Hand-over note: visit to the district office

They want an indoor guide robot for the public hall: a rolling information kiosk with a touch screen and a face. A visitor picks a counter, and the robot leads the way and looks round to see that the visitor follows. With the sister offices we can count on 200 a year.

**Place.** Polished stone, friction about 0.4, or 0.3 when damp near the doors. Ramps of 1 in 12, door sills up to 12 mm, and open stairs leading down. It must turn on the spot inside a 700 mm circle, because the lift is small.

**Use.** Guide at 0.8 m/s. Run 8 hours between charges at an average draw of 100 W. The head turns at least 75° to each side. If it touches somebody, it must stop driving.

**People.** Height between 1,300 and 1,600 mm. The screen and the emergency stop lie between 400 and 1,200 mm above the floor. Visitors press the screen with 30 N, and it must not roll away. It must stay up when pushed with 120 N at 1 m height, from any side.

**Given parts.** The display is the one in their wall kiosks: 21.5 inch, portrait, glass 296 × 504 mm, lit area 268 × 476 mm, VESA 100. Their charging dock has two sprung pads, 52 mm apart and 158 mm above the floor, for 7 A.

**Handling.** No more than 70 kg, as two people lift it into a van. One technician changes the battery on site in 20 minutes.

**Money.** €9,000 a robot for parts and assembly, and €60,000 for all tooling together.

**Our side.** We are a small machine builder with sheet-metal and machining work. We have two fitters and no welder.

---

**Upright, in a 700 mm circle**

Two targets pull against each other. The circle wants a small base and the 120 N push at 1 m wants a large one. I take 60 kg as the working mass, or 589 N.

If the drive axle sits 160 mm behind the middle of a body 536 mm deep, the front swings at 268 + 160 = 428 mm, which is a circle of 856 mm. So the axle goes through the middle, with two wheels driven separately and four casters round them. The body is then almost round in plan, 588 mm wide. The farthest point is a 75 mm caster wheel that trails outward: its swivel is 245 mm from the centre and the wheel reaches 62.5 mm further, so the circle is about 615 mm.

Weight goes low. The base is an 8 mm steel plate of about 8.7 kg, with its underside at 110 mm. The 8.2 kg battery lies on it in a thin sheet tray, 50 mm behind the axle, against the weight of the screen in front.

**Six wheels on a stone floor**

With six wheels fixed to one plate, any hollow under the axle lifts the driven tyres. I therefore hang each hub motor on its own swing arm, hinged 160 mm ahead of the axle. A spring with 14 mm of compression at 7.7 N/mm presses each arm down with 108 N. Motor and arm add about 43 N, so the tyres carry 302 N together, half of the weight. The arm can drop 11 mm, and there the tyre still has some 65 N.

Soft travel upward would let the body lean. The arms rise only 2 mm before they meet rubber buffers, and from then on the outer tyre holds the body up.

The hinge is 96 mm above the floor. Forward traction therefore adds 96/160 = 0.6 of itself to the tyres' load, and braking takes as much away.

The ramp needs 589 × 0.083 = 49 N, or 2.0 Nm at each 165 mm wheel. The motors give 5 Nm rated and 12 Nm peak. At 116 rpm they do 1.0 m/s, which leaves some pace in hand. Direct drive saves a gearbox and a chain. Each motor has two 20 × 42 × 12 ball bearings, whose static rating of about 5 kN is far above the robot's weight. Each arm is milled from aluminium and clamped on a 16 mm steel shaft in two acetal bushes. With the whole weight on one tyre, plus traction and a side force, I estimate 43 Nm in that shaft. Over its flats, 378 mm³, this gives 114 MPa. The C45 yields at about 340 MPa, but fatigue at the notch where the flats end is still to be worked out.

**Stopping before the stairs**

Braking on damp stone gives 0.3 × 302 / 1.18 = 77 N, or 1.28 m/s². From 1 m/s, with 60 ms of delay, that takes 0.39 + 0.06 = 0.45 m. A sensor near the floor sees too little ahead. So two range sensors sit on the roof of the lidar's slot, 403 mm up, and look 40° down through it. They meet the floor about 467 mm ahead of the front casters, in the casters' tracks. Each of their inputs on the base controller's board must still get a surge clamp, which isn't in the model yet, as a surge could otherwise blind them at the stairs. Four more on the base plate watch the tyres' tracks for turning and slow reversing.

For contact, a rubber strip would have to follow the whole rounded front. I make the front skirt itself the bumper. Its frame hangs on four rubber mounts of 5 N/mm each. After 1.5 mm of travel, at about 40 N with the switches' springs, one of two switches opens. These and the latching button on the back work a safety relay, which drops two contactors in series. The 5 Nm brakes in the motors then close.

**A frame without a weld**

A welded tube frame needs a welder, and we have none. Four posts of 20 × 40 aluminium profile, 932 mm long, stand on the base plate and carry the neck plate. Cross rails tie them, and slot nuts allow adjustment. Carriers, decks and trays are laser-cut sheet, bent where needed to an inner radius of one thickness, so 200 sets a year need no press tools. Pressed-in nuts give thin sheet a proper thread.

The given display hangs on a carrier in front and leans back 8°. Its lit area runs from 558 to 1,030 mm above the floor.

**A skin to spare the tooling money**

An injection mould for a cover 0.8 m tall would take more than the whole tooling aim. Printed covers need no tool, but take days of machine time and finishing for each robot. Vacuum-formed ABS with a 3.2 mm wall needs only simple tools, and a router cuts the openings. It asks for draft, open shapes and tolerant fixings: I give the skin 2.6° of draft, and 10 mm holes under 20 mm washers where rear covers are screwed from outside. Front and rear skirts come off the same tool.

The head has bosses and a rebate for the face, which forming can't give. It is small, so its two shells are injection moulded in aluminium tools, with 2.5 mm walls and 1° of draft on the bosses and the face's opening. Lugs and strips behind the covers are printed, as their shapes follow the skin and the numbers are small.

**Cables through the neck**

A servo directly under the head would block the cables' way and carry every knock on the head. I put it 75 mm to the side, with a 1:1 toothed belt to a hollow shaft. The 18 mm bore takes the head's cables, with free length to twist.

I allow 3 kg at 110 mm radius, or 0.036 kg m². Reaching 90°/s in 0.25 s then takes 0.23 Nm, and the servo gives 1.2 Nm rated and 4 Nm peak. At that peak the belt pulls 4 / 0.0191 = 209 N. The two 25 × 42 × 9 bearings, 70 mm apart, see about 270 N at most from this pull. At the servo's end a small bearing takes the pull into a cradle, so the servo's own shaft is spared most of it. The head turns 90° each way, and a pin meets padded stops at 95°.

**Bought units, wiring and assembly**

Motors, casters, battery, computers, lidars, cameras, servo, relay and driver are bought. Motor leads loop up through bays in the base plate. Cables to the upper units climb the posts, the electronics tray and the rear panel, mostly held by ties or tape.

The fitters build upward: base plate with hinges, casters and wheels, then side frames, sensor deck, battery, electronics tray, display and rear panel, neck, head and covers. The battery lies on a drawer that also carries the dock contacts. It comes out backward after the rear skirt with its six screws, two tray screws and three plugs.

**Check against the brief**

- Turning circle: met, 615 mm before the casters move outward.
- Height: met, 1,450 mm.
- Mass: met by estimate, 60 kg before ballast; to be weighed. Grips for the two who lift it are missing from the model and must go on the frame.
- Reach: met. The screen is at 558 to 1,030 mm and the stop button at about 953 mm.
- Display: met, it mounts on its VESA holes.
- Pace: met, 0.8 m/s, below the motors' 1.0 m/s.
- Ramp: met in torque, 2.0 Nm of 5 Nm. Downhill on damp stone only 77 - 49 = 28 N is left for braking, so a stop from 0.8 m/s takes 0.73 m, beyond the sensors' sight. The base controller must slow it there, to a pace yet to be worked out. The top edge, where the body rocks on its tyres, is to be tested.
- Running time: met by calculation. 25.6 V × 40 Ah is 1,024 Wh. A tenth stays in reserve for freeing the brakes, which leaves about 920 Wh, and 8 hours take 800 Wh. An aged pack falls short below 87% of its capacity, so its date of change is to be worked out.
- Dock: met, contacts 52 mm apart, with a flat from 147.5 to 167.5 mm above the floor and AWG16 leads for the 7 A.
- Head: met, 90° each way.
- Press of 30 N on the screen: met. It asks 1.2 Nm of each 5 Nm brake, and the tyres grip with at least 77 N on damp stone.
- Stairs: 450 mm of stopping against 467 mm of sight at 1.0 m/s is thin, so the motor driver must cap the speed at 0.8 m/s (the model still has 1.0 m/s), which stops in 0.25 + 0.05 = 0.30 m, or 0.34 m with ballast up to 70 kg; to be tested on damp stone.
- Sills of 12 mm: missed at a creep if the edge is square. The front casters need 1.08 times their load, and traction T takes some of that load off them: T = 1.08 × (169 - 0.42 T) gives 126 N, or friction of 126 / (302 + 0.6 × 126) = 0.33, which dry stone offers and the damp stone near the doors, at 0.3, doesn't. But the tyres themselves then need tan 31.3° = 0.61 at the edge, against 0.4. Crossing with a run-up is to be tested, and only forward, as reversing unloads the tyres. I ask the office: may 1 in 12 wedges, 144 mm long, lie on both sides of each sill, and do the doors clear them? The body rocks on its tyres there too, so crossing them is to be tested.
- Push of 120 N at 1 m: missed. Forward I estimate 98 N and sideways 112 N. A longer base would help forward, and the circle has room for some of it, but the casters would then stand out farther from under the skirt. Backward it is about 140 N, and about 110 N after reversing, when the rear casters trail 50 mm farther inward. At a slant, the line from a tyre to a front caster passes 183 mm from the middle, which gives at most 0.183 × 589 = 108 N. All four casters must move outward, lengthwise and sideways, and with them the base plate, the skirts, the dock contacts and the aim of the range sensors. Ballast must go on the base plate; how much of each is to be worked out within 700 mm and 70 kg, as ballast lengthens the stop.
- Contact stop: met for a touch from ahead on the front skirt; missed at the flanks, the back and the upper body, where no switch responds. Even in front, the 6 mm of travel absorb only 0.36 J, or 60 kg at 0.11 m/s. At pace, lidars and sonars must stop it first. A safety-rated laser scanner on the safety relay must replace the slot's lidar, at more cost and room, and pressure-sensitive edges must cover the flanks, back and upper body, except the screen, where only the scanner can prevent a touch. The scanner's room in the slot, the edges' course over the skin and their wiring are to be worked out.
- Battery change in 20 minutes: to be tested.
- Cost: not costed, neither the €9,000 a robot nor the €60,000 of tooling. Both, and the two fitters' hours for 200 a year, are to be worked out before release. Formed covers, one tool for both skirts, cut sheet and bolted profile serve it; the safety-rated scanner and the edges weigh on it.

One more weak spot remains. Sideways the casters alone hold only 287 N × 95 mm = 27 Nm, so a light push heels the body about a degree before a buffer takes over, and curves need a radius of 1.2 m at 1.0 m/s and 0.8 m at 0.8 m/s. The base controller must therefore slow the robot in curves tighter than 0.8 m.

**It can still tip, bump and fall**

The model that follows has neither the wider stance with its ballast, nor the scanner and the edges, nor the wedges, the surge clamps, the lifting grips or the speed cap. All hold up its release, the wedges until the office has agreed to them.

design.py (build123d, millimetres) builds the pieces and their assembly, and ends with product, the parts list, where each made piece names the folder of its shop programs. Its other words: bodies: what moves as one, the first standing still; joins: how the copies of a body hold; joints: a tree, each at 0 in the pose drawn; stops: copies that meet at the end of a range; couples: gears, screws, belts and cables; rolls: how it runs on the floor; springs: their two ends; order: each copy with the way it comes from, and how far; show: about six seconds of the product at work; along: threaded on before the wire is fixed; yearly: how many are made in a year; spec: the ratings, loads, sizes and flows of such a product; drives: what moves each axis; harnesses: wires and cables with their ends, holds and runs, cut to length. Part 1 of 4:

FILE: design.py
"""Indoor guide robot: sprung differential drive, profile frame, formed shells, chest screen and a panning head."""
import functools
import math
from collections import namedtuple

from build123d import *


FRONT, REAR = -1, 1
SIDES = (-1, 1)
HANDS = ((1, "left", -1), (2, "right", 1))
UP, DOWN, AHEAD, BEHIND, RIGHT, LEFT = (0, 0, 1), (0, 0, -1), (0, -1, 0), (0, 1, 0), (1, 0, 0), (-1, 0, 0)
ON_BASE = (Align.CENTER, Align.CENTER, Align.MIN)
HANGING = (Align.CENTER, Align.CENTER, Align.MAX)


def pair(x, y=0):
    return [(side * x, y) for side in SIDES]


def corners(x, y, centre=(0, 0)):
    return [(centre[0] + i * x, centre[1] + j * y) for j in SIDES for i in SIDES]


def grown(size, by):
    """A rounded rectangle of width, height and corner radius, larger all round."""
    return size[0] + 2 * by, size[1] + 2 * by, size[2] + by


# Threads and fasteners
PITCH = {2.5: 0.45, 3: 0.5, 4: 0.7, 5: 0.8, 6: 1.0}
CLEAR = {2.5: 2.9, 3: 3.4, 4: 4.5, 5: 5.5, 6: 6.6}
CLINCH_HOLE, LARGE_CLINCH_HOLE, STANDOFF_HOLE, INSERT_HOLE = 5.4, 6.4, 4.2, 5.0
INSERT_DEPTH = 8
SHEET, THIN_SHEET, THICK_SHEET = 2, 1.5, 3
CUT_PLAY = 0.3
WASHER_SIZES = {"Wide washer": (15, 5.3, 1.2), "Carrier washer": (12, 4.3, 1), "Servo washer": (6, 2.7, 0.5),  # ISO 7093 M5 and M4, ISO 7089 M2.5
                "Cover washer": (20, 4.3, 1.5)}
FLOATING_HOLE = 6.5  # an M4 screw can be set 1.25 off its middle
COVER_HOLE = 10  # in the formed rear covers it can be set 3 off, and its washer still hides the hole; it is tightened to 0.5 N m

# Body skin
LEAN = 8
SCREEN_Z, CHEST_Y = 795, 195
WALL = 3.2
SEAM = 0.6
BOND = 0.1  # a glue line
SKIN_DRAFT = 2.6


def chest_y(z):
    """How far the flat of the chest, and that of the back, stands from the middle."""
    return CHEST_Y - (z - SCREEN_Z) * math.tan(math.radians(LEAN))


# Rows: height, half width, half depth, half width of the flat in front and behind
BODY_ROWS = (
    (74, 220, 232, 90, 90), (100, 250, 252, 90, 90), (120, 264, 261, 90, 90), (150, 279, 266, 88, 88),
    (200, 290, 268, 84, 84), (270, 294, 265, 84, 84), (350, 294, chest_y(350), 92, 92), (420, 292, chest_y(420), 108, 112),
    (490, 289, chest_y(490), 127, 125), (560, 285, chest_y(560), 140, 125), (690, 274, chest_y(690), 140, 125),
    (820, 257, chest_y(820), 140, 125), (900, 241, chest_y(900), 140, 123), (980, 219, chest_y(980), 140, 112),
    (1035, 196, chest_y(1035), 140, 96), (1080, 167, 149, 104, 69), (1115, 126, 122, 52, 40),
    (1133, 82, 81, 21, 19), (1145, 32, 32, 10, 10))
SKIRT_Z, CASTER_CUT, WHEEL_CUT, WAIST_Z, SHOULDER_Z = 85, 36, 46, 347, 1140
CHEST = Plane((0, -CHEST_Y, SCREEN_Z), RIGHT, Vector(AHEAD).rotate(Axis.X, -LEAN))
BACK = Plane((0, CHEST_Y, SCREEN_Z), LEFT, Vector(BEHIND).rotate(Axis.X, LEAN))
SURROUND = (331, ((165, 51), (286, 33), (1970, 11), (103, 74)))  # top, then radius and sweep of each arc
SURROUND_T = 2.2
SCREEN = (268, 476)
SCREEN_GAP, SCREEN_CORNER = 1, 3
SCREEN_OPENING = grown((*SCREEN, SCREEN_CORNER), SCREEN_GAP)
GLASS, GLASS_DEPTH, GLASS_T = (296, 504, 8), 8, 5  # its border lies behind the cover
GASKET_WIDTH, GASKET_T = 10, 10
GASKET = grown(SCREEN_OPENING, GASKET_WIDTH)
SCREEN_WINDOW = grown(GASKET, 1)
CAMERA_WINDOW, CHEST_CAMERA_AT, HOOD_WALL, PANE_T, PANE_GAP = (104, 30, 8), 284, 3, 2, 1
PANE = grown(CAMERA_WINDOW, HOOD_WALL)
PANE_OPENING = grown(PANE, SEAM)
SLOT_WIDTH, SLOT_HEIGHT, SLOT_CORNER = 494, 34, 6
CHEST_VENT, CHEST_VENT_AT = (36, 3), -388
CASTER_OPENING, WHEEL_OPENING = (390, 530, 110), (516, 194, 12)  # width, length, corner radius
SONAR_Z, SONAR_PITCH, SONAR_HOLE, SONAR_TURN, SONAR_LEAN = 277, 35, 20, 57, 3
SONAR_CASE, SONAR_BARREL, SONAR_RECESS, SONAR_SEAL_T, SONAR_SEAL_SQUEEZE = (26, 62, 3), 16, 1.2, 8, 1.6
SONAR_FRONT = WALL + SONAR_SEAL_T - SONAR_SEAL_SQUEEZE
HATCH, HATCH_AT = (190, 360, 24), -70
HATCH_OPENING = grown(HATCH, SEAM)
HATCH_SCREWS = pair(84, 88) + pair(76, -236)
DOOR, DOOR_AT, DOOR_LUG, DOOR_EDGE = (150, 76, 12), -391, (32, 24, 10), 9  # for the fuses and the battery's plug
DOOR_OPENING = grown(DOOR, SEAM)
DOOR_SCREWS = pair(DOOR[0] / 2 - DOOR_EDGE, DOOR_AT)
SERVICE_OPENING, SERVICE_AT = (144, 210, 12), -10
REAR_SCREWS = [at for y in (-270, -100, 70) for at in pair(109, y)]
SHELL_PLAY = 0.04
STOP_AT, RELEASE_AT, SWITCH_AT, SOCKET_AT, REAR_CAMERA_AT = (0, 160), (60, 160), (-80, -294), (76, -294), (0, -310)
STOP_HOLE, SWITCH_HOLE, SOCKET_HOLE = 22.3, 22.3, 16.2  # IEC 60947-5-1 22 mm panel holes; GX16 socket and 16 mm button
CONTROL_WINDOWS = ((STOP_AT, 44), (SWITCH_AT, 36), (SOCKET_AT, 28), (RELEASE_AT, 28))
RELEASE_DEPTH = 26
FAN_AT, FAN_SIZE, FAN_DEPTH, FAN_HOLES = pair(42, -172), 80, 15, corners(35.75, 35.75)  # 80 mm fan, 71.5 square
VENT, VENT_PITCH, VENT_COUNT = (64, 4), 8, 9
DOCK_WINDOW, DOCK_WINDOW_Z = (28, 38, 5), 158
SHELL_BLOCKS = {"Upper": (184, 100, 28), "Lower": (190, -200, 32)}  # across, up the chest, width
BLOCK_LENGTH, BLOCK_PITCH, BLOCK_INSET, BLOCK_KEY = 44, 26, 7, (8, 20)
KEY_SLOT = [size + 2 * CUT_PLAY for size in BLOCK_KEY]
LUG, BUMPER_LUG, LUG_JAW = (24, 26, 20), (24, 34, 20), (24, 14.5, 22)  # width, reach, height
LUG_X, LUG_TURN, LUG_EDGE = 66, 14, 7
SHELL_REST, REST_TURN = (16, 28, 16), 22
SKIRT_SCREW_Z, SHELL_SCREW_Z = 334, 360
SEAM_STRIPS = {"Lower": (400, 590), "Middle": (630, 820), "Upper": (855, 1045)}  # from, to
STRIP_LAP, STRIP_T, STRIP_BOSS, STRIP_SCREW, GLUE_TRAP = 20, 5.5, (16, 11), 13, (1, 0.4)

# The whole front skirt is the bumper. Its frame hangs under the deck on four rubber mounts and gives way in any direction;
# 1.5 of travel backward, about 40 N, opens one of two switches. It is drawn at rest
BUMPER_TRAVEL, BUMPER_GAP = 6, 2
MOUNT_D, MOUNT_LENGTH, MOUNT_THREAD, MOUNTS = 15, 20, 5.5, pair(108, -235) + pair(267, -36)
FRAME_INSET, FRAME_END_Y, FRAME_EYE = 38, -22, 48
SKIRT_STOPS, SKIRT_STOP = pair(45, -245), (14, 20)
SWITCH_CASE, PLUNGER, PLUNGER_GAP, SWITCH_SCREWS, SWITCH_STANDOFF = (30, 35, 18), (8, 10), 0.3, pair(10, 20), 16

# Head and neck
HEAD_ROWS = (
    (1151, 46, 46, 8, 8), (1155, 76, 74, 13, 10), (1164, 103, 95, 21, 12), (1185, 127, 113, 30, 14), (1220, 140, 123, 34, 15),
    (1255, 142, 125, 34, 15), (1310, 134, 119, 30, 14), (1355, 115, 103, 24, 12), (1385, 85, 78, 16, 9), (1404, 28, 28, 5, 5))
HEAD_WALL, FACE_WALL, MASK_WALL, FACE_LEDGE, LEDGE_WALL = 2.5, 1.6, 1.2, 6, 2.0
MASK_BACK = FACE_WALL + BOND + MASK_WALL
MOULD_DRAFT = 1
FACE = (1372, ((140, 16), (65, 50), (214, 27), (49, 73)))
EYES, EYE_SIZE, EYE_Y = pair(31, 1272), (46, 38), 125
DIFFUSER_T, DIFFUSER_SPACER, CAMERA_HOLE = 3, (6, 3.2, 5), 16
MICROPHONE_Z, MICROPHONE_PORTS, PORT_D = 1212, (-33, -11, 11, 33), 1.5
POD_D, POD_BASE_Z, POD_WINDOW_Z, POD_CAP_Z, HEIGHT = 80, 1386, 1398, 1440, 1450
POD_SPIGOT, POD_SCREW_R, POD_CABLE_HOLE, POD_THREAD = 3, 29, 18, 7
POD_SEAT = (74, POD_SPIGOT + 0.5)
COLLAR_D, COLLAR_WALL, COLLAR_HEIGHT, COLLAR_WEB, NECK_GAP = 120, 2.4, 30, 4, 2
# The shells' square-cut edges press into a foam ring round the collar, under a lip
NECK_HOLE, NECK_SEAL, COLLAR_LIP, COLLAR_LIP_Z = 128, (132, COLLAR_D, 10), (136, 2), 1143
HEAD_FOOT_Z, HEAD_FOOT_WIDTH, HEAD_UPRIGHT_Y, HEAD_SHEET = 1172, 130, -44, 4
HEAD_BRACKET_PATH = ((56, HEAD_FOOT_Z + HEAD_SHEET / 2), (HEAD_UPRIGHT_Y, HEAD_FOOT_Z + HEAD_SHEET / 2),
                     (HEAD_UPRIGHT_Y, POD_BASE_Z - HEAD_SHEET / 2), (38, POD_BASE_Z - HEAD_SHEET / 2))
FACE_BOSSES = pair(108, 1222) + pair(102, 1312)
HEAD_POSTS, HEAD_POST_LENGTH = pair(68, 1222) + pair(68, 1312), 124
HEAD_BOARD, HEAD_BOARD_HOLES, HEAD_SPACER = (120, 66), corners(54, 27), 55
MICROPHONE_HOLES, MICROPHONE_T, BOOT = pair(46), 12, (9, 3, 6.5)
FACE_CAMERA_Z, FACE_CAMERA_SCREWS = 1336, pair(14)
HEAD_TIE_Z = 1232
PAN_RANGE, PAN_STOP, STOP_PIN_R, STOP_PIN_D, STOP_PIN_LENGTH = 90, 95, 46, 14, 28
PAD, STOP_BLOCK = (10, 3), (18, 26, 27)

# Pan drive
NECK_Z, NECK_T = 1050, 6
NECK_TOP, HOUSING_TOP = NECK_Z + NECK_T, 1130
NECK_BEARING, BEARING_PRESS = (25, 42, 9), 0.02  # 6905
FLOATING_SEAT = (NECK_BEARING[1] + 0.02, NECK_BEARING[2] + 1)  # the upper bearing locates the shaft, the lower one slides
JOURNAL = NECK_BEARING[0] - 0.02  # it slides through both inner rings, which the locknut clamps
LOCKNUT = (38, NECK_BEARING[0], 10.5)  # GUK 25
HOUSING_D, HOUSING_FLANGE, HOUSING_FLANGE_T, HOUSING_SPIGOT, SPIGOT_LENGTH = 58, 82, 6, 50, 5
HOUSING_BORE, HOUSING_SCREWS, COLLAR_SCREW_R, COLLAR_THREAD = 38, corners(25, 25), 25, 7
SHAFT_BORE, SHAFT_SHOULDER, SHAFT_FLANGE, SHAFT_FLANGE_T, SHAFT_END_Z = 18, 29, 60, 8, 1006
SHAFT_THREAD, SHAFT_SCREW_R = (1.5, 14), 25  # M25 x 1.5: pitch, length; four M4 on PCD 50
SHAFT_FLAT, SHAFT_PILOT = (0.7, 8), 3
BELT_CENTRES, BELT_WIDTH, BELT_BACK, TEETH = 75, 9, 1.6, 24  # HTD 270-5M-9
PULLEY_D, PULLEY_FACE, PULLEY_FLANGE, PULLEY_FLANGE_T, GROOVE, GROOVE_DEPTH = 37.05, 11, 43, 2, 3.2, 2.2
PULLEY_Z = 1030
NECK_HUB, SERVO_HUB, NECK_PULLEY_BORE = (40, 10), (28, 9), NECK_BEARING[0] + 0.04
SET_SCREW_Z = PULLEY_Z - PULLEY_FLANGE_T - NECK_HUB[1] / 2
SHAFT_FLAT_Z = SET_SCREW_Z + 1
HORN_T, HORN_SCREW_R, HORN_PILOT = 4, 11, 8
SERVO_SCREWS, BELT_TAKE_UP = pair(17, 22) + pair(17, 44), 3
SERVO_SLOT = (3 + BELT_TAKE_UP, 3)
# A bearing in the servo's pulley takes the belt's pull into a cradle under the neck plate
PULLEY_BEARING, PULLEY_RING, PULLEY_RELIEF = (8, 16, 5), 10.6, 14  # 688
PULLEY_SEAT = (PULLEY_BEARING[1] - 0.01, PULLEY_BEARING[2])
STUB_D, STUB_JOURNAL, STUB_FOOT, STUB_THREAD = 10, PULLEY_BEARING[0] - 0.02, 8, 7
STUB_FLOAT = 1.5  # the inner ring slides on the stub, clear of its shoulder, so the cradle's depth puts no thrust on the servo
CRADLE_Z, CRADLE_WIDTH, CRADLE_SCREWS, CRADLE_SLOT = PULLEY_Z - STUB_FOOT, 24, [(0, -41), (0, 41)], (CLEAR[5] + BELT_TAKE_UP, CLEAR[5])
CRADLE_FOOT = NECK_Z - CRADLE_Z - THICK_SHEET / 2
CRADLE_PATH = ((-52, CRADLE_FOOT), (-27, CRADLE_FOOT), (-27, -1.5), (27, -1.5), (27, CRADLE_FOOT), (52, CRADLE_FOOT))

# Chassis
BASE, BASE_Z, BASE_T = (282, 514, 30), 110, 8
BASE_TOP = BASE_Z + BASE_T
WHEEL_D, TYRE_WIDTH, RIM_D, TRACK = 165, 65, 128, 425
AXLE_D, AXLE_FLATS, AXLE_END = 16, 14, 72
HUB_BEARING, HUB_BEARING_AT = (20, 42, 12), (-28, 14)  # 6004
RELEASE_LEVER = (100, 12, 2.5)
CASTERS, CASTER_D, CASTER_WIDTH, TRAIL = corners(95, 226), 75, 28, 25
CASTER_PLATE, CASTER_PLATE_T, CASTER_HOLES = 60, 2.5, 23
CASTER_SCREWS = [at for centre in CASTERS for at in corners(CASTER_HOLES, CASTER_HOLES, centre)]
# Each arm swings by itself on a shaft of its own. The wheels drop 11 to keep their grip, but rise only 2 before they meet firm buffers:
# after about a degree of heel the outer tyre bears the body
ARM_X, ARM_WIDTH, ARM_LENGTH, PIVOT_Z, DROOP, BUMP = 160, 30, 160, 96, 4, 0.8
ARM_TOP, ARM_NOSE, ARM_CORNER, ARM_ROOT = 22, 22, 3, 7
ARM_RISER, ARM_TAIL, ARM_END = (181, 195), (46, 76), 223
AXLE_DROP = PIVOT_Z - WHEEL_D / 2
CLAMP_GAP, CLAMP_PITCH, CAP_T, CAP_LENGTH, CLAMP_THREAD = 0.5, 30, 8, 44, 16
BUSH_D, BUSH_PRESS, BUSH_LENGTH, BUSH_FLANGE = 20, 0.09, 16, (26, 1.8)
BUSH_BORE = AXLE_D + 0.15  # it closes by the press
PIVOT_BLOCK, PIVOT_BLOCK_T, PIVOT_BLOCK_HOLES = (50, 2 * (BASE_Z - PIVOT_Z), 2), 20, [(0, -18), (0, 18)]
# Each shaft turns in two blocks behind a front caster. Their bushes' flanges face away from each other and locate it between the arm and an E-clip
OUTER_BLOCK_X, INNER_BLOCK_X, PIVOT_SHAFT_LENGTH = 133, 83, 110
PIVOT_BLOCKS_AT = pair(OUTER_BLOCK_X, -ARM_LENGTH) + pair(INNER_BLOCK_X, -ARM_LENGTH)
PIVOT_SCREWS = [(x, y + hole) for x, y in PIVOT_BLOCKS_AT for _, hole in PIVOT_BLOCK_HOLES]
CLIP, CLIP_MOUTH, CLIP_PLAY = (23, 12, 1.3), 10.2, 0.2  # DIN 6799 12
CLIP_GROOVE = (CLIP[1], CLIP[2] + 0.05)
PIVOT_SHAFT_X = ARM_X + ARM_WIDTH / 2 - PIVOT_SHAFT_LENGTH
CLIP_AT = INNER_BLOCK_X - PIVOT_BLOCK_T / 2 - BUSH_FLANGE[1] - CLIP_PLAY - CLIP[2] - PIVOT_SHAFT_X
BUFFER, BUFFER_Y = (20, 9), 52
# Each spring presses with about 108 N, so that the tyres carry half of the weight; it is drawn as its envelope
SPRING_D, SPRING_WIRE, SPRING_COILS, SPRING_FITTED, SPRING_FREE, SPRING_POCKET = 25, 3, 10, 70, 84, (27, 4)
SPRING_Z = PIVOT_Z + ARM_TOP - SPRING_POCKET[1]
SPRING_TOP = SPRING_Z + SPRING_FITTED
SPRING_SEAT = (18, 16)
LEAD_IN = 0.5
CABLE_BAY, BUFFER_TAB = (98, 48, 4), (344, 28, 4)
BATTERY, BATTERY_Y = (170, 300, 120), 50  # it lies rearward, against the weight of the screen
BATTERY_Z = BASE_TOP + THIN_SHEET
TRAY_PATH = ((-86.25, 30), (-86.25, 0.75), (86.25, 0.75), (86.25, 30))
TONGUE, TAIL_WIDTH, TAIL_SCREWS = (190, 50), 136, pair(56, 240)
KEEPER_PATH, KEEPER_Y, KEEPER_SCREWS = ((-28, 1.5), (0, 1.5), (22, 9.5)), BATTERY_Y - TONGUE[0] - 4.5, pair(15, -17)
STRAP_PATH = ((-174, 0.75), (-151.25, 0.75), (-151.25, 122.75), (151.25, 122.75), (151.25, 0.75), (174, 0.75))
STRAP_STUDS, STRAP_PAD, PAD_SQUEEZE = corners(12, 164), (40, 200, 3), 1
# Beside each caster a drop sensor looks 55 degrees down at the tyre's track, 70 beyond the caster: enough for turning, and for backing at 0.3 m/s.
# Two more look 40 degrees down out of the lidar slot at the front casters' tracks, 465 ahead of them.
# With 60 ms of delay a stop from 1 m/s takes 370 on polished stone (friction 0.4) and 450 on a damp floor (0.3)
DROP_AT, DROP_TURN, DROP_CASE, DROP_SENSOR_SCREWS = (124, -168), 40, (16, 26, 2), [(0, -8), (0, 8)]
STAIR_AT, STAIR_TURN, STAIR_NOTCH, STAIR_NOTCH_AT = (165, -176), -8, (16, 40, 3), (0, -48)
DOCK_Y, DOCK_WIDTH, DOCK_NOSE, DOCK_HEIGHT, DOCK_NOTCH = 245, 20, 25, 50, (12, 60)
CONTACT_X, CONTACT_SCREWS, DOCK_FEET = 26, (-9, 7), (-10, 4)
DOCK_SCREWS = [(x, y + foot) for x, y in pair(CONTACT_X, DOCK_Y) for foot in DOCK_FEET]
CONTACT_TOP = BATTERY_Z + DOCK_HEIGHT + SHEET
CONTACT_PATH = ((-16, 1), (DOCK_NOSE + 1, 1), (DOCK_NOSE + 1, -22))

# Frame and decks
PROFILE, CORE_HOLE, END_THREAD = 20, 4.2, 14
T_SLOT = ((3.1, 0), (3.1, 1.8), (5.5, 1.8), (5.5, 3.4), (2.4, 6.5))  # half width and depth; slot 6
POST_X, POST_Y = 110, 50
POSTS = corners(POST_X, POST_Y)
POST_CORES = [(x, y + side * PROFILE / 2) for x, y in POSTS for side in SIDES]
RAIL_Y, RAIL_LENGTH, RAIL_SCREW_X = POST_Y + PROFILE / 2, 2 * POST_X - PROFILE, 80
DECK_Z, CARRIER_FOOT, CARRIER_HEAD = WAIST_Z - THICK_SHEET, 460, 1000
RAIL_TOPS = (DECK_Z, CARRIER_FOOT, CARRIER_HEAD)
PILLARS, PILLAR_D = corners(108, 182), 16
BRIDGE_PATH, BRIDGE_WIDTH = ((1.5, 56), (1.5, 1.5), (56, 1.5)), 136
BRIDGE_SCREWS = corners(POST_Y - PROFILE / 2, 13, (0, 32))
STAY_Z, STAY_TURN, STAY_WIDTH, STAY_EDGE, STAY_GAP = 205, 8.5, 18, 9, 0.4
STAY_FEET, STAY_SLOT = [(0, 122), (0, 146)], (CLEAR[4], 9)
DECK_GAP, ACCESS_HOLE = 4, 10
GROMMETS, GROMMET_HOLE, GROMMET_BORE = [(0, -98), (-140, 104), (-138, 176), (-190, 0), (214, -104)], 26, 20
DECK_TIES = {"drive": (166, 108), "relay": (176, 138), "lidar": (-140, -30), "sonar bus": (-200, -72), "front link": (215, -55), "rear link": (225, 80)}
CROSS_TIES = ("drive", "relay")
LINER_Y = -145
LINER_PATH = ((LINER_Y + 26, 0.75), (LINER_Y, 0.75), (LINER_Y, SLOT_HEIGHT + 1.25), (-260, SLOT_HEIGHT + 1.25))
LINER_SCREWS = pair(70, LINER_Y + 16) + pair(200, LINER_Y + 16)
LIDAR_Y, LIDAR_SIZE, LIDAR_DROP, LIDAR_SCREWS, LIDAR_FEET = -184, 50, 36, corners(20, 20), corners(48, 14)
LIDAR_PATH = ((-58, -1), (-34, -1), (-34, -LIDAR_DROP - 1), (34, -LIDAR_DROP - 1), (34, -1), (58, -1))
SONAR_BACK, SONAR_SCREWS, SONAR_FEET = 38, (-20, 20), pair(8, 25)
DRIVER_SCREWS = corners(70, 30)
DIN_X, DIN_SCREWS, CONTACTOR_X, RELAY_X = 197, pair(50), (156, 194), 232
BOARD_T, BOARD_CORNER, STANDOFF = 1.6, 3, 10
POWER_BOARD, POWER_BOARD_AT = (232, 130), (16, 150)
POWER_BOARD_HOLES = corners(111, 60) + [(-16, -60), (66, -60), (0, 60)] + pair(111, -8)
CONTROLLER, CONTROLLER_AT, CONTROLLER_HOLES = (130, 80), (-30, 545), corners(60, 35)
AMPLIFIER, AMPLIFIER_AT, AMPLIFIER_HOLES = (80, 56), (0, -215), corners(35, 23)
TRAY_Y, TRAY, TRAY_Z = POST_Y + PROFILE, (336, 350, 10), 650
TRAY_SCREWS = corners(POST_X, 163, (0, TRAY_Z))
COMPUTER, COMPUTER_AT, COMPUTER_SCREWS = (120, 120, 46), pair(85, 740), corners(67, 45)
TRAY_TIES, TRAY_TONGUE = {"lidar": (-131, 520), "floor camera": (-153, 545), "supply": (60, 560), "servo": (152, 650), "head board": (0, 668), "head": (0, 900)}, (40, 130, 8)
TIE_SLOT, TIE_PITCH = (8, 3), 12
DISPLAY_DEPTH, VESA = 60, corners(50, 50)  # VESA 100
CARRIER_WIDTH = RAIL_LENGTH - 4
SPEAKER, SPEAKER_AT, SPEAKER_SCREWS = (92, 60, 36), pair(100, -190), pair(41)
LINER_TOP, GRILLE = SLOT_HEIGHT + 2, (44, 4)
CAMERA, CAMERA_FEET, CAMERA_SCREWS = (90, 25, 25), pair(24, 19), pair(22.5)
CHEST_CAMERA_Y, REAR_CAMERA_Y, FLOOR_CAMERA_Y = -104, 198, -211
# Brackets that tilt a sensor down: tilt, how far up the leg the sensor sits, the leg's length, width, holes in the foot and in the leg, window for the plug
Bracket = namedtuple("Bracket", "tilt reach leg width feet screws window", defaults=(None,))
DROP_MOUNTING = (18, [(0, 12), (0, 23)], DROP_SENSOR_SCREWS, (12, 7, 1))
BRACKETS = {"Camera bracket": Bracket(10, 30, 40, 62, CAMERA_FEET, CAMERA_SCREWS), "Floor camera bracket": Bracket(32, 9.5, 20, 62, CAMERA_FEET, CAMERA_SCREWS),
            "Drop bracket": Bracket(55, 45, 59, *DROP_MOUNTING), "Stair bracket": Bracket(40, 26, 40, *DROP_MOUNTING)}
BRACKET_FOOT = 30

# Plugs: width, height and how far they go in
PLUGS = {"USB-A": (13, 5.5, 12), "USB-C": (9, 3.4, 6.5), "HDMI": (15, 5.5, 9), "RJ45": (12, 6.8, 13), "barrel": (6, 6, 9.5),
         "jack": (4, 4, 14), "XT60": (16, 8.6, 8), "Mini-Fit 2x6": (26.8, 10, 9), "JST GH 4": (6.6, 4.6, 3), "JST PH 2": (6.2, 4.9, 4.5),
         "JST PH 3": (8.2, 4.9, 4.5), "JST PH 4": (10.2, 4.9, 4.5), "JST XH 2": (7.7, 6.1, 5), "JST XH 3": (10.2, 6.1, 5),
         "JST XH 4": (12.7, 6.1, 5), "SPOX 4": (12.8, 4.3, 4.5), "pluggable 3.81 2": (8.8, 8, 6), "pluggable 3.81 4": (16.4, 8, 6),
         "pluggable 3.81 6": (24, 8, 6), "ferrule": (8, 6, 0.5)}
Socket = namedtuple("Socket", "plug at out row", defaults=(RIGHT,))
SOCKETS = {
    "Battery": {"out": Socket("XT60", (-85, 50, 90), LEFT, BEHIND), "data": Socket("JST XH 3", (-85, 76, 96), LEFT, BEHIND)},
    "Motor driver": {"left": Socket("Mini-Fit 2x6", (-50, 0, 31), UP, BEHIND), "right": Socket("Mini-Fit 2x6", (50, 0, 31), UP, BEHIND),
                     "power": Socket("XT60", (20, 30, 31), UP), "can": Socket("JST XH 3", (-20, 30, 31), UP),
                     "can onward": Socket("JST XH 3", (-48, 36, 31), UP), "halt": Socket("JST XH 2", (46, -36, 31), UP)},
    "Contactor": {"rear": Socket("ferrule", (0, 42, 30), BEHIND), "front": Socket("ferrule", (0, -42, 30), AHEAD),
                  "coil": Socket("JST XH 4", (0, -32, 48), UP)},
    "Safety relay": {"supply": Socket("pluggable 3.81 6", (0, 48, 40), BEHIND), "button": Socket("pluggable 3.81 4", (0, 48, 80), BEHIND),
                     "coils": Socket("pluggable 3.81 6", (0, -48, 80), AHEAD), "halt": Socket("pluggable 3.81 2", (-8, -48, 56), AHEAD),
                     "bumper": Socket("pluggable 3.81 2", (6, -48, 38), AHEAD)},
    "Lidar": {"data": Socket("RJ45", (-6, 25, 9), BEHIND), "power": Socket("JST PH 2", (12, 25, 9), BEHIND)},
    "Sonar": {"left": Socket("JST GH 4", (-13, 30, 0), LEFT, UP), "right": Socket("JST GH 4", (13, 30, 0), RIGHT, UP),
              "drop": Socket("JST PH 3", (0, 30, -31), DOWN)},
    "Drop sensor": {"out": Socket("JST PH 3", (0, 0, 0), BEHIND)},
    "Bumper switch": {"contact": Socket("JST XH 2", (0, PLUNGER[1] + SWITCH_CASE[1], SWITCH_CASE[2] / 2), BEHIND)},
    "Navigation computer": {"power": Socket("barrel", (-48, -60, 14), AHEAD), "base": Socket("USB-A", (-14, -60, 32), AHEAD),
                            "rear camera": Socket("USB-A", (14, -60, 32), AHEAD), "lidar": Socket("RJ45", (46, -60, 14), AHEAD),
                            "pod": Socket("USB-A", (-46, 60, 14), BEHIND), "chest camera": Socket("USB-A", (-10, 60, 14), BEHIND),
                            "link": Socket("RJ45", (-26, 60, 36), BEHIND), "floor camera": Socket("USB-A", (44, -60, 35), AHEAD)},
    "Interface computer": {"power": Socket("barrel", (10, -60, 14), AHEAD), "face": Socket("USB-A", (50, 60, 10), BEHIND),
                           "microphones": Socket("USB-A", (50, 60, 28), BEHIND), "video": Socket("HDMI", (6, 60, 14), BEHIND),
                           "touch": Socket("USB-A", (28, 60, 14), BEHIND), "link": Socket("RJ45", (26, 60, 36), BEHIND)},
    "Display": {"video": Socket("HDMI", (78, 100, -60), DOWN), "touch": Socket("USB-C", (54, 100, -60), DOWN),
                "power": Socket("barrel", (70, -120, -60), DOWN), "audio": Socket("jack", (46, -120, -60), DOWN)},
    "Speaker": {"in": Socket("JST PH 2", (0, 30, 26), BEHIND)},
    "Fan": {"in": Socket("JST PH 2", (0, -40, 8), AHEAD)},
    "Depth camera": {"usb": Socket("USB-C", (38, 0, 0), BEHIND, UP)},
    "Stop contacts": {"contacts": Socket("pluggable 3.81 4", (-15, 0, -34), LEFT, BEHIND)},
    "Pan servo": {"bus": Socket("SPOX 4", (0, 48, 20), BEHIND)},
    "Face camera": {"usb": Socket("USB-C", (0, 0, 0), DOWN)},
    "Pod lidar": {"usb": Socket("USB-C", (0, 0, POD_SEAT[1]), DOWN)},
    "Microphone array": {"usb": Socket("USB-C", (24, 0, 0), DOWN)},
}
ANTENNA_AT = [(20, 60, 24), (48, 60, 24)]

# The nets of the boards' headers, from pin 1 on
BATTERY_VOLTS = 25.6
PINS = {"relay": ("+24V_RELAY", "GND", "START", "STATE", "+12V", "+12V_SERVO"), "computers": ("+19V", "GND") * 2,
        "controller": ("+12V_SERVO", "GND", "+5V", "RESET", "STATE", "SENSE", "DOCKED", "PLUGGED", "INHIBIT"), "fans": ("+12V_FANS", "GND") * 2,
        "front": ("+12V_FRONT", "GND", "+12V_AUDIO", "GND", None), "lidar": ("+12V_LIDAR", "GND"), "can": ("GND", "CAN_L", "CAN_H"),
        "sonar": ("+5V", "SONAR_A", "SONAR_B", "GND"), "servo": ("GND", "+12V_SERVO", "NECK_A", "NECK_B"), "head": ("+5V", "NECK_A", "NECK_B", "GND"),
        "audio": ("AUDIO_L", "AUDIO_R", "GND"), "speakers": ("LEFT_P", "LEFT_N", "RIGHT_P", "RIGHT_N"), "release": ("RELEASE_FEED", "RELEASE"),
        "stairs": ("+5V", "STAIR_LEFT", "GND", "+5V", "STAIR_RIGHT", "GND")}


# ---- Sculpted skins

def row_at(rows, share):
    """The row at a share of the way up the outline, on curves that never overshoot the given rows."""
    steps = [math.hypot(b[0] - a[0], b[1] - a[1]) for a, b in zip(rows, rows[1:])]
    rates = [[(v - u) / h for u, v in zip(a, b)] for a, b, h in zip(rows, rows[1:], steps)]
    inner = [[2 * p * q / (p + q) if p * q > 0 else 0 for p, q in zip(a, b)] for a, b in zip(rates, rates[1:])]
    slopes = [rates[0], *inner, rates[-1]]
    run, k = share * sum(steps), 0
    while k < len(steps) - 1 and run > steps[k]:
        run, k = run - steps[k], k + 1
    t, h = run / steps[k], steps[k]
    return [(1 + 2 * t) * (1 - t) ** 2 * a + t * (1 - t) ** 2 * h * p + t * t * (3 - 2 * t) * b + t * t * (t - 1) * h * q
            for a, b, p, q in zip(rows[k], rows[k + 1], slopes[k], slopes[k + 1])]


def skin_point(rows, side, share, turn, inset=0):
    """A point of the right flank, from the seam (turn 0) to the flat (turn 90), inset under the surface."""
    z, half, depth, front_flat, rear_flat = row_at(rows, share)
    flat = front_flat if side == FRONT else rear_flat
    lean = max(row[2] for row in rows) * math.tan(math.radians(SKIN_DRAFT))
    sin, cos = math.sin(math.radians(turn)), math.cos(math.radians(turn))
    point = Vector(flat + (half - flat - lean * sin) * cos, side * depth * sin, z)
    if inset:
        up = skin_point(rows, side, share + 0.001, turn) - skin_point(rows, side, share - 0.001, turn)
        along = skin_point(rows, side, share, turn + 0.1) - skin_point(rows, side, share, turn - 0.1)
        point += up.cross(along).normalized() * side * inset
    return point


def share_at(rows, z):
    low, high = 0, 1
    while high - low > 1e-8:
        middle = (low + high) / 2
        low, high = (middle, high) if row_at(rows, middle)[0] < z else (low, middle)
    return low


def on_skin(z, turn, hand=1):
    """An upright place on the body's front flank, with its -Y pointing out."""
    share = share_at(BODY_ROWS, z)
    point = skin_point(BODY_ROWS, FRONT, share, turn)
    along = skin_point(BODY_ROWS, FRONT, share, turn - 0.1) - skin_point(BODY_ROWS, FRONT, share, turn + 0.1)
    return Location((hand * point.X, point.Y, z), hand * round(math.degrees(math.atan2(along.Y, along.X))))


def skin_plane(side, z, turn, hand=1):
    """The plane that touches the body's skin there; hand 0 is the middle of the flat."""
    outer, inner = (skin_point(BODY_ROWS, side, share_at(BODY_ROWS, z), turn, inset) for inset in (0, 1))
    out = outer - inner
    return Plane((hand * outer.X, outer.Y, z), (-out.Y, hand * out.X, 0), (hand * out.X, out.Y, out.Z))


def seam_plane(strip, hand):
    """Where a rear cover is screwed to a seam strip."""
    z = sum(SEAM_STRIPS[strip]) / 2
    depth = row_at(BODY_ROWS, share_at(BODY_ROWS, z))[2]
    return skin_plane(REAR, z, math.degrees(math.asin(STRIP_SCREW / depth)), hand)


@functools.cache
def skin(rows, side, inset=0):
    """The front or rear half of a sculpted body, reaching a little past the seam."""
    sections, count = [], 2 * len(rows) + 6
    for k in (0, 0.3, *range(1, count), count - 0.3, count):
        points = [skin_point(rows, side, k / count, turn, inset) for turn in range(-10, 91, 10)]
        if k in (0, count):
            points = [Vector(p.X, p.Y, points[5].Z) for p in points]
        ways = [points[1] * 2 - points[0] * 1.5 - points[2] * 0.5, Vector(points[-1].X - points[-2].X, 0, 0)]
        right = Edge.make_spline(points, ways, parameters=list(range(len(points))), scale=False)
        left = right.mirror(Plane.YZ)
        sections.append(Wire([right, Edge.make_line(right @ 1, left @ 1), left, Edge.make_line(left @ 0, right @ 0)]))
    return Solid.make_loft(sections)


# ---- Sketches and features that several pieces share

def oval(outline, grow=0):
    """A symmetric outline of tangent arcs; the last arc closes it on the middle line."""
    top, arcs = outline
    x, y, heading = 0, top + grow, 0
    with BuildSketch() as sketch:
        with BuildLine():
            for radius, sweep in arcs:
                radius, start = radius + grow, (x, y)
                end = heading + math.radians(sweep)
                x, y = x + radius * (math.sin(end) - math.sin(heading)), y + radius * (math.cos(end) - math.cos(heading))
                if heading:
                    RadiusArc(start, (x, y), radius)
                    RadiusArc((-x, y), (-start[0], start[1]), radius)
                else:
                    RadiusArc((-x, y), (x, y), radius)
                heading = end
            RadiusArc((x, y), (-x, y), x / math.sin(heading))
        make_face()
    return sketch.sketch


def waist_outline(z, gap):
    """The inside of the shells at a height, less a gap, in lines and arcs."""
    share = share_at(BODY_ROWS, z)
    points = [skin_point(BODY_ROWS, FRONT, share, turn, WALL + gap) for turn in range(0, 91, 15)]
    points = [(round(p.X, 1), round(p.Y, 1) if k else 0) for k, p in enumerate(points)]
    with BuildSketch() as sketch:
        with BuildLine():
            for k in range(0, 6, 2):
                ThreePointArc(*points[k:k + 3])
            Line(points[-1], (0, points[-1][1]))
            mirror(about=Plane.YZ)
            mirror(about=Plane.XZ)
        make_face()
    return sketch.sketch


def symmetric(points, radius=0):
    """A polygon from its right half, drawn upward."""
    with BuildSketch() as sketch:
        Polygon(*points, *[(-x, y) for x, y in reversed(points)], align=None)
        if radius:
            fillet(sketch.vertices(), radius)
    return sketch.sketch


def half_section(points):
    """Radius and height of each corner of a turned piece."""
    with BuildSketch(Plane.XZ) as sketch:
        with BuildLine():
            Polyline(*points, close=True)
        make_face()
    return sketch.sketch


def bent_section(path, thickness):
    """Sheet along a path in YZ, bent to an inner radius of one thickness."""
    with BuildSketch(Plane.YZ) as sketch:
        with BuildLine():
            FilletPolyline(*path, radius=1.5 * thickness)
        trace(line_width=thickness)
    return sketch.sketch


def profile_section(cells):
    """Slotted aluminium profile, 20 x 20 or 20 x 40."""
    centres = [(0, (k - (cells - 1) / 2) * PROFILE) for k in range(cells)]
    slot = symmetric([(half, depth - PROFILE / 2) for half, depth in T_SLOT])
    with BuildSketch() as sketch:
        RectangleRounded(PROFILE, cells * PROFILE, 1.5)
        flanks = [Location(centre, angle) for centre in centres for angle in (90, 270)]
        with Locations(Location(centres[0], 0), Location(centres[-1], 180), *flanks):
            add(slot, mode=Mode.SUBTRACT)
        with Locations(*centres):
            Circle(CORE_HOLE / 2, mode=Mode.SUBTRACT)
        if cells == 2:
            add(symmetric([(2.6, -6.2), (8, -0.8), (8, 0.8), (2.6, 6.2)]), mode=Mode.SUBTRACT)
    return sketch.sketch


def holes(plane, points, d, depth):
    with Locations(*[plane.location * Pos(*point) for point in points]):
        Hole(d / 2, depth)


def tapped(plane, points, d, depth):
    """Blind threads, drilled three pitches deeper."""
    holes(plane, points, d - PITCH[d], depth + 3 * PITCH[d])
    holes(plane, points, d, depth)


def window(plane, centres, size, depth):
    """Rounded openings: width, height and corner radius, or a slot of width and height."""
    with BuildSketch(plane) as sketch:
        with Locations(*centres):
            if len(size) == 3:
                RectangleRounded(*size)
            else:
                SlotOverall(max(size), min(size), rotation=90 * (size[1] > size[0]))
    extrude(sketch.sketch, depth, both=True, mode=Mode.SUBTRACT)


def tie_bridges(plane, centres, depth):
    """Two slots for a cable tie, round a bundle that runs along the plane's Y."""
    window(plane, shifted(pair(TIE_PITCH / 2), centres), TIE_SLOT[::-1], depth)


def sockets(unit):
    for socket in SOCKETS[unit].values():
        with Locations(Plane(socket.at, socket.row, socket.out)):
            Box(*PLUGS[socket.plug], align=HANGING, mode=Mode.SUBTRACT)
            if socket.plug == "XT60":
                with GridLocations(7.2, 0, 2, 1):
                    Cylinder(1.75, PLUGS["XT60"][2], align=HANGING)


def ring_of(radius, count, start=0):
    turns = [math.radians(start + 360 * k / count) for k in range(count)]
    return [(radius * math.cos(turn), radius * math.sin(turn)) for turn in turns]


def shifted(points, centres):
    return [(x + u, y + v) for u, v in centres for x, y in points]


def in_plan(places, points):
    """Where the points of each place lie, seen from above."""
    return [tuple((place * Pos(*point)).position)[:2] for place in places for point in points]


def level(z):
    return Plane.XY.offset(z)


def upright(y):
    """A plane across the robot whose own X and Y are the robot's x and z."""
    return Plane.XZ.offset(-y)


TURNED = Rot(0, 0, 180)
FRONT_SONARS = [on_skin(SONAR_Z, SONAR_TURN, -1), on_skin(SONAR_Z, 90, 0), on_skin(SONAR_Z, SONAR_TURN, 1)]
SONARS = FRONT_SONARS + [TURNED * place for place in FRONT_SONARS]
LEANING = Rot(-SONAR_LEAN, 0, 0)  # a sonar leans with the skirt
FRAME_TOP = DECK_Z - MOUNT_LENGTH
FRAME_Z = FRAME_TOP - THICK_SHEET
FRONT_LUGS = {**{f"Skirt lug-{k}": Pos(hand * LUG_X, 0, 0) * on_skin(FRAME_Z, 90, 0) for k, _, hand in HANDS},
              **{f"Bumper lug {name}-1": on_skin(FRAME_Z, LUG_TURN, hand) for _, name, hand in HANDS}}
REAR_LUGS = {**{f"Back lug-{k}": TURNED * Pos(hand * LUG_X, 0, 0) * on_skin(DECK_Z, 90, 0) for k, _, hand in HANDS},
             **{f"Flank lug {name}-1": TURNED * on_skin(DECK_Z, LUG_TURN, hand) for _, name, hand in HANDS}}
FRONT_LUG_SCREWS, REAR_LUG_SCREWS = (in_plan(lugs.values(), [(0, size[1] - LUG_EDGE)]) for lugs, size in ((FRONT_LUGS, BUMPER_LUG), (REAR_LUGS, LUG)))
SHELL_RESTS = [on_skin(WAIST_Z, REST_TURN, hand) * Pos(0, WALL + SEAM + SHELL_REST[1] - LUG_EDGE) for hand in SIDES]
REST_SCREWS = in_plan(SHELL_RESTS, [(0, 0)])
BUMPER_SWITCHES = [Pos(x, y + FRAME_EYE / 2 + PLUNGER_GAP, WAIST_Z - SWITCH_STANDOFF - SWITCH_CASE[2]) for x, y in PILLARS[:2]]
SONAR_BRACKETS = [f"{piece}-{k}" for piece in ("Front sonar bracket", "Sonar bracket") for k in (1, 2, 3)]
SONAR_FOOT_Z = [FRAME_Z] * 3 + [DECK_Z] * 3
BRIDGES = [Location((side * (POST_X + PROFILE / 2), 0, SPRING_TOP), -side * 90) for side in SIDES]
BRIDGE_TOP = SPRING_TOP + THICK_SHEET
STAYS = [TURNED * on_skin(STAY_Z, STAY_TURN, -side) for side in SIDES]
STAY_SEATS = [TURNED * skin_plane(FRONT, STAY_Z, STAY_TURN, -side).location for side in SIDES]
STAY_FACE = Plane(STAYS[1].inverse() * STAY_SEATS[1]).offset(-WALL - STAY_GAP)
RAIL_SCREWS = corners(RAIL_SCREW_X, RAIL_Y)
CHEST_CAMERA_FEET, FLOOR_CAMERA_FEET = (shifted(CAMERA_FEET, [(0, y)]) for y in (CHEST_CAMERA_Y, FLOOR_CAMERA_Y))
REAR_CAMERA_FEET = [(x, REAR_CAMERA_Y - y) for x, y in CAMERA_FEET]
BLOCK_KEYS = [(hand * (x - width / 2 + BLOCK_INSET), y) for x, y, width in SHELL_BLOCKS.values() for hand in SIDES]
BLOCK_SCREWS = shifted([(0, k * BLOCK_PITCH / 2) for k in SIDES], BLOCK_KEYS)
# The screws that go through the rear covers from outside, by the lug or strip that takes each
SKIRT_SEATS = {**{f"Back lug-{k}": TURNED * Pos(side * LUG_X, 0, 0) * skin_plane(FRONT, SKIRT_SCREW_Z, 90, 0).location for k, side in enumerate(SIDES, 1)},
               **{f"Flank lug {name}-1": TURNED * skin_plane(FRONT, SKIRT_SCREW_Z, LUG_TURN, hand).location for _, name, hand in HANDS}}
SHELL_SEATS = {**{f"Flank lug {name}-1": TURNED * skin_plane(FRONT, SHELL_SCREW_Z, LUG_TURN, hand).location for _, name, hand in HANDS},
               **{f"{strip} strip-{k}": seam_plane(strip, hand).location for strip in SEAM_STRIPS for k, _, hand in HANDS}}
DROP_BRACKETS = [half * Location((side * DROP_AT[0], DROP_AT[1], BASE_TOP), side * DROP_TURN) for half in (Rot(), TURNED) for side in SIDES]
DROP_SCREWS = in_plan(DROP_BRACKETS, BRACKETS["Drop bracket"].feet)
STAIR_BRACKETS = [Location((side * STAIR_AT[0], STAIR_AT[1], WAIST_Z + LINER_TOP), side * STAIR_TURN) for side in SIDES]
STAIR_SCREWS = in_plan(STAIR_BRACKETS, BRACKETS["Stair bracket"].feet)
CAMERA_BRACKETS = [Pos(0, CHEST_CAMERA_Y, NECK_TOP), Pos(0, REAR_CAMERA_Y, CARRIER_FOOT + SHEET) * TURNED]
FLOOR_BRACKET = Pos(0, FLOOR_CAMERA_Y, WAIST_Z + LINER_TOP)
CARRIER_FACE, PANEL_FACE = CHEST.offset(-DISPLAY_DEPTH), BACK.offset(-WALL - SHELL_PLAY)


def sensor_seat(bracket):
    """The middle of the sensor's back on a tilted bracket; it looks along -Y."""
    tilt, reach = BRACKETS[bracket][:2]
    return Pos(0, SHEET / 2, SHEET / 2) * Rot(tilt, 0, 0) * Pos(0, -SHEET / 2, reach)

def hood_plane():
    """The outer face of the chest camera's pane, square to its view, on the middle line of its window."""
    face = Plane(CAMERA_BRACKETS[0] * sensor_seat("Camera bracket") * Rot(90, 0, 0)).offset(CAMERA[2] + PANE_GAP + PANE_T)
    middle = CHEST.from_local_coords((0, CHEST_CAMERA_AT))
    return Plane(middle + CHEST.z_dir * (face.origin - middle).dot(face.z_dir) / CHEST.z_dir.dot(face.z_dir), RIGHT, face.z_dir)


# ---- Shells

def half_shell(side, bottom, top, gap=SEAM / 2):
    add(skin(BODY_ROWS, side))
    split(bisect_by=Plane((0, side * gap, 0), z_dir=(0, side, 0)))
    split(bisect_by=level(bottom))
    split(bisect_by=level(top), keep=Keep.BOTTOM)
    add(skin(BODY_ROWS, side, WALL), mode=Mode.SUBTRACT)


def make_front_shell():
    with BuildPart() as shell:
        half_shell(FRONT, WAIST_Z + SEAM, SHOULDER_Z)
        holes(level(SHOULDER_Z), [(0, 0)], NECK_HOLE, 20)
        window(CHEST, [(0, 0)], SCREEN_WINDOW, 20)
        window(CHEST, [(0, CHEST_CAMERA_AT)], PANE_OPENING, 20)
        window(CHEST, BLOCK_KEYS, KEY_SLOT, 25)
        window(Plane.XZ, [(0, WAIST_Z)], (SLOT_WIDTH, 2 * SLOT_HEIGHT, SLOT_CORNER), 300)
        window(CHEST, [(0, CHEST_VENT_AT)], CHEST_VENT, 10)
    return shell.part


def make_chest_surround():
    """It lies on the front shell with its whole back, and laps over the display's border."""
    with BuildPart() as surround:
        add(skin(BODY_ROWS, FRONT, -BOND - SURROUND_T))
        extrude(CHEST * oval(SURROUND), DISPLAY_DEPTH, both=True, mode=Mode.INTERSECT)
        add(skin(BODY_ROWS, FRONT, -BOND), mode=Mode.SUBTRACT)
        window(CHEST, [(0, 0)], SCREEN_OPENING, 20)
        window(CHEST, [(0, CHEST_CAMERA_AT)], CAMERA_WINDOW, 20)
    return surround.part


def make_screen_gasket():
    with BuildPart() as gasket:
        with BuildSketch():
            RectangleRounded(*GASKET)
            RectangleRounded(*SCREEN_OPENING, mode=Mode.SUBTRACT)
        extrude(amount=GASKET_T)
    return gasket.part


def make_camera_hood():
    """It passes through the front shell, is bonded to the surround and carries the pane."""
    here = hood_plane().location.inverse()
    with BuildPart() as hood:
        with BuildSketch(Plane(here * CHEST.location * Pos(0, CHEST_CAMERA_AT))):
            RectangleRounded(*PANE)
            RectangleRounded(*CAMERA_WINDOW, mode=Mode.SUBTRACT)
        extrude(amount=40, both=True)
        split(bisect_by=Plane.XY)
        add(here * skin(BODY_ROWS, FRONT), mode=Mode.INTERSECT)
    return hood.part


def make_camera_pane():
    with BuildPart() as pane:
        with BuildSketch():
            RectangleRounded(*PANE)
        extrude(amount=PANE_T)
    return pane.part


def make_rear_shell():
    with BuildPart() as shell:
        half_shell(REAR, WAIST_Z + SEAM, SHOULDER_Z)
        holes(level(SHOULDER_Z), [(0, 0)], NECK_HOLE, 20)
        window(BACK, [(0, HATCH_AT)], HATCH_OPENING, 10)
        window(BACK, [(0, DOOR_AT)], DOOR_OPENING, 10)
        window(BACK, [REAR_CAMERA_AT], PANE_OPENING, 10)
        for at, d in CONTROL_WINDOWS:
            holes(BACK, [at], d, 10)
        holes(BACK, REAR_SCREWS, COVER_HOLE, 10)
        with Locations(*SHELL_SEATS.values()):
            Hole(COVER_HOLE / 2, 2 * WALL)
    return shell.part


def make_skirt(dock=False):
    """Both skirts come off one tool. The front one is trimmed back for its travel; the rear one is turned round, with windows for the dock contacts and screw holes."""
    top, gap = (WAIST_Z, SEAM / 2) if dock else (WAIST_Z + SEAM - BUMPER_GAP, BUMPER_TRAVEL + SEAM)
    with BuildPart() as skirt:
        half_shell(FRONT, SKIRT_Z, top, gap)
        for opening, height in ((CASTER_OPENING, CASTER_CUT), (WHEEL_OPENING, WHEEL_CUT)):
            window(level(SKIRT_Z), [(0, 0)], opening, height)
        for place in FRONT_SONARS:
            holes(Plane(place * Rot(90, 0, 0)), [(0, k * SONAR_PITCH / 2) for k in SIDES], SONAR_HOLE, 10)
        if dock:
            window(Plane.XZ, pair(CONTACT_X, DOCK_WINDOW_Z), DOCK_WINDOW, 300)
            with Locations(*[TURNED * place for place in (*SKIRT_SEATS.values(), *STAY_SEATS)]):
                Hole(COVER_HOLE / 2, 2 * WALL)
    return skirt.part


def make_front_skirt():
    return make_skirt()


def make_rear_skirt():
    return make_skirt(dock=True)


def make_hatch():
    with BuildPart() as hatch:
        with BuildSketch():
            with Locations((0, HATCH_AT)):
                RectangleRounded(*HATCH)
            with Locations(*FAN_AT), GridLocations(0, VENT_PITCH, 1, VENT_COUNT):
                SlotOverall(*VENT, mode=Mode.SUBTRACT)
        extrude(amount=THICK_SHEET)
        holes(Plane.XY, HATCH_SCREWS, CLEAR[4], THICK_SHEET)
    return hatch.part


def make_fuse_door():
    with BuildPart() as door:
        with BuildSketch():
            with Locations((0, DOOR_AT)):
                RectangleRounded(*DOOR)
        extrude(amount=THICK_SHEET)
        holes(Plane.XY, DOOR_SCREWS, CLEAR[4], THICK_SHEET)
    return door.part


def make_door_lug():
    """One half is bonded behind the rear shell, the other carries the fuse door."""
    with BuildPart() as lug:
        Box(*DOOR_LUG, align=HANGING)
        fillet(lug.edges().filter_by(Axis.Z), 3)
        holes(Plane.XY, [(-DOOR_EDGE, 0)], INSERT_HOLE, INSERT_DEPTH)
    return lug.part


def make_seam_strip(name):
    """Laps a side seam from within: bonded to the front cover, screwed to the rear one. A groove keeps the glue off the rear half."""
    low, high = SEAM_STRIPS[name]
    first, last = (2 * z + end - skin_point(BODY_ROWS, REAR, share_at(BODY_ROWS, z), 0, WALL + STRIP_T / 2).Z for z, end in ((low, -0.4), (high, 0.4)))
    shares = [share_at(BODY_ROWS, first + (last - first) * k / 10) for k in range(11)]

    def band(outside):
        with BuildSketch(Plane.XZ) as sketch:
            with BuildLine():
                outer, inner = (Spline(*[(p.X, p.Z) for p in (skin_point(BODY_ROWS, REAR, share, 0, inset) for share in shares)], mode=Mode.PRIVATE)
                                for inset in (outside, WALL + STRIP_T))
                add([outer, inner])
                Line(outer @ 0, inner @ 0)
                Line(outer @ 1, inner @ 1)
            make_face()
        return sketch.sketch

    screw = seam_plane(name, 1)
    with BuildPart() as strip:
        extrude(Pos(0, GLUE_TRAP[0]) * band(0), STRIP_LAP - GLUE_TRAP[0], dir=BEHIND)
        add(skin(BODY_ROWS, REAR, WALL + BOND), mode=Mode.INTERSECT)
        extrude(band(WALL + GLUE_TRAP[1]), GLUE_TRAP[0], dir=BEHIND)
        split(bisect_by=level(low))
        split(bisect_by=level(high), keep=Keep.BOTTOM)
        with Locations(Plane((screw.origin.X, STRIP_LAP / 2, screw.origin.Z), BEHIND, (screw.z_dir.X, 0, screw.z_dir.Z)).offset(-WALL - STRIP_BOSS[1])):
            Box(STRIP_LAP, STRIP_BOSS[0], STRIP_BOSS[1] - STRIP_T / 2, align=ON_BASE)
        holes(screw, [(0, 0)], INSERT_HOLE, WALL + INSERT_DEPTH)
        mirror(about=Plane.XZ)
    return strip.part


def block_place(row, hand):
    x, y, _ = SHELL_BLOCKS[row]
    return CARRIER_FACE.location * Pos(hand * x, y)


def make_shell_block(row, hand):
    """Bonded in the front shell, where its key finds a slot under the surround; the display carrier is screwed to its foot."""
    width, here = SHELL_BLOCKS[row][2], block_place(row, hand).inverse()
    inboard = hand * (BLOCK_INSET - width / 2)
    with BuildPart() as block:
        Box(width, BLOCK_LENGTH, DISPLAY_DEPTH, align=ON_BASE)
        fillet(block.edges().filter_by(Axis.Z), 3)
        add(here * skin(BODY_ROWS, FRONT, WALL + BOND), mode=Mode.INTERSECT)
        with BuildSketch(), Locations((inboard, 0)):
            SlotOverall(*BLOCK_KEY[::-1], rotation=90)
        extrude(amount=DISPLAY_DEPTH)
        add(here * skin(BODY_ROWS, FRONT, SEAM), mode=Mode.INTERSECT)
        holes(Plane.XY, [(inboard, k * BLOCK_PITCH / 2) for k in SIDES], INSERT_HOLE, INSERT_DEPTH)
    return block.part


def make_skirt_lug(hand=0, forked=True):
    """Holds a skirt on its flat (hand 0) or on a flank. A forked one reaches round the deck's edge and backs the rear shell as well; a plain one hangs under the bumper frame."""
    z, size = (DECK_Z, LUG) if forked else (FRAME_Z, BUMPER_LUG)
    here = on_skin(z, LUG_TURN if hand else 90, hand).inverse()
    with BuildPart() as lug:
        Box(*size, align=(Align.CENTER, Align.MIN, Align.MAX))
        if forked:
            Box(*LUG_JAW, align=(Align.CENTER, Align.MIN, Align.MIN))
            with Locations((0, WALL + DECK_GAP - CUT_PLAY)):
                Box(*LUG[:2], THICK_SHEET + CUT_PLAY, align=(Align.CENTER, Align.MIN, Align.MIN), mode=Mode.SUBTRACT)
        else:
            fillet(lug.edges().filter_by(Axis.Z).group_by(Axis.Y)[-1], 6)
        add(here * skin(BODY_ROWS, FRONT, WALL + BOND), mode=Mode.INTERSECT)
        if not hand:
            fillet(lug.edges().group_by(Axis.Z)[0].sort_by(Axis.Y)[0], 2)
        holes(Plane.XY, [(0, size[1] - LUG_EDGE)], INSERT_HOLE, INSERT_DEPTH)
        if forked:
            for screw_z in [SKIRT_SCREW_Z] + [SHELL_SCREW_Z] * abs(hand):
                holes(Plane(here * skin_plane(FRONT, screw_z, LUG_TURN if hand else 90, hand).location), [(0, 0)], INSERT_HOLE, WALL + INSERT_DEPTH)
    return lug.part


def make_shell_rest():
    """It stands on the deck and backs the front shell's flank, over the bumper's rim."""
    with BuildPart() as rest:
        with BuildSketch(), Locations((0, LUG_EDGE - SHELL_REST[1] / 2)):
            RectangleRounded(*SHELL_REST[:2], 3)
        extrude(amount=SHELL_REST[2])
        holes(Plane.XY, [(0, 0)], INSERT_HOLE, INSERT_DEPTH)
    return rest.part


def make_bumper_frame():
    """It carries the front skirt and its three sonars. Its two eyes lie round the front pillars, end its travel and press the switches."""
    with BuildPart() as frame:
        with BuildSketch():
            add(waist_outline(FRAME_Z, DECK_GAP))
            add(waist_outline(FRAME_Z, FRAME_INSET), mode=Mode.SUBTRACT)
            split(bisect_by=upright(FRAME_END_Y))
            with Locations(*PILLARS[:2]):
                Circle(FRAME_EYE / 2)
                Rectangle(FRAME_EYE, FRAME_EYE, align=(Align.CENTER, Align.MAX))
        extrude(amount=THICK_SHEET, dir=UP)
        holes(Plane.XY, PILLARS[:2], PILLAR_D + 2 * BUMPER_TRAVEL, THICK_SHEET)
        holes(Plane.XY, MOUNTS + FRONT_LUG_SCREWS + in_plan(FRONT_SONARS, SONAR_FEET), CLEAR[4], THICK_SHEET)
    return frame.part


def stay_path():
    foot, middle, rise = BRIDGE_TOP + SHEET / 2 - STAY_Z, STAY_FACE.offset(-SHEET / 2).origin, STAY_FACE.y_dir
    return (STAY_FEET[1][1] + STAY_EDGE, foot), *[(middle.Y + (z - middle.Z) * rise.Y / rise.Z, z) for z in (foot, STAY_EDGE)]


def make_skirt_stay():
    """From a spring bridge out to the rear skirt's flank, beside the bumper's open seam."""
    with BuildPart() as stay:
        extrude(bent_section(stay_path(), SHEET), STAY_WIDTH / 2, both=True)
        window(level(BRIDGE_TOP - STAY_Z), STAY_FEET, STAY_SLOT, SHEET)
        holes(Plane((0, STAY_FACE.origin.Y, STAY_FACE.origin.Z), RIGHT, (0, STAY_FACE.z_dir.Y, STAY_FACE.z_dir.Z)), [(0, 0)], CLINCH_HOLE, 2 * SHEET)
    return stay.part
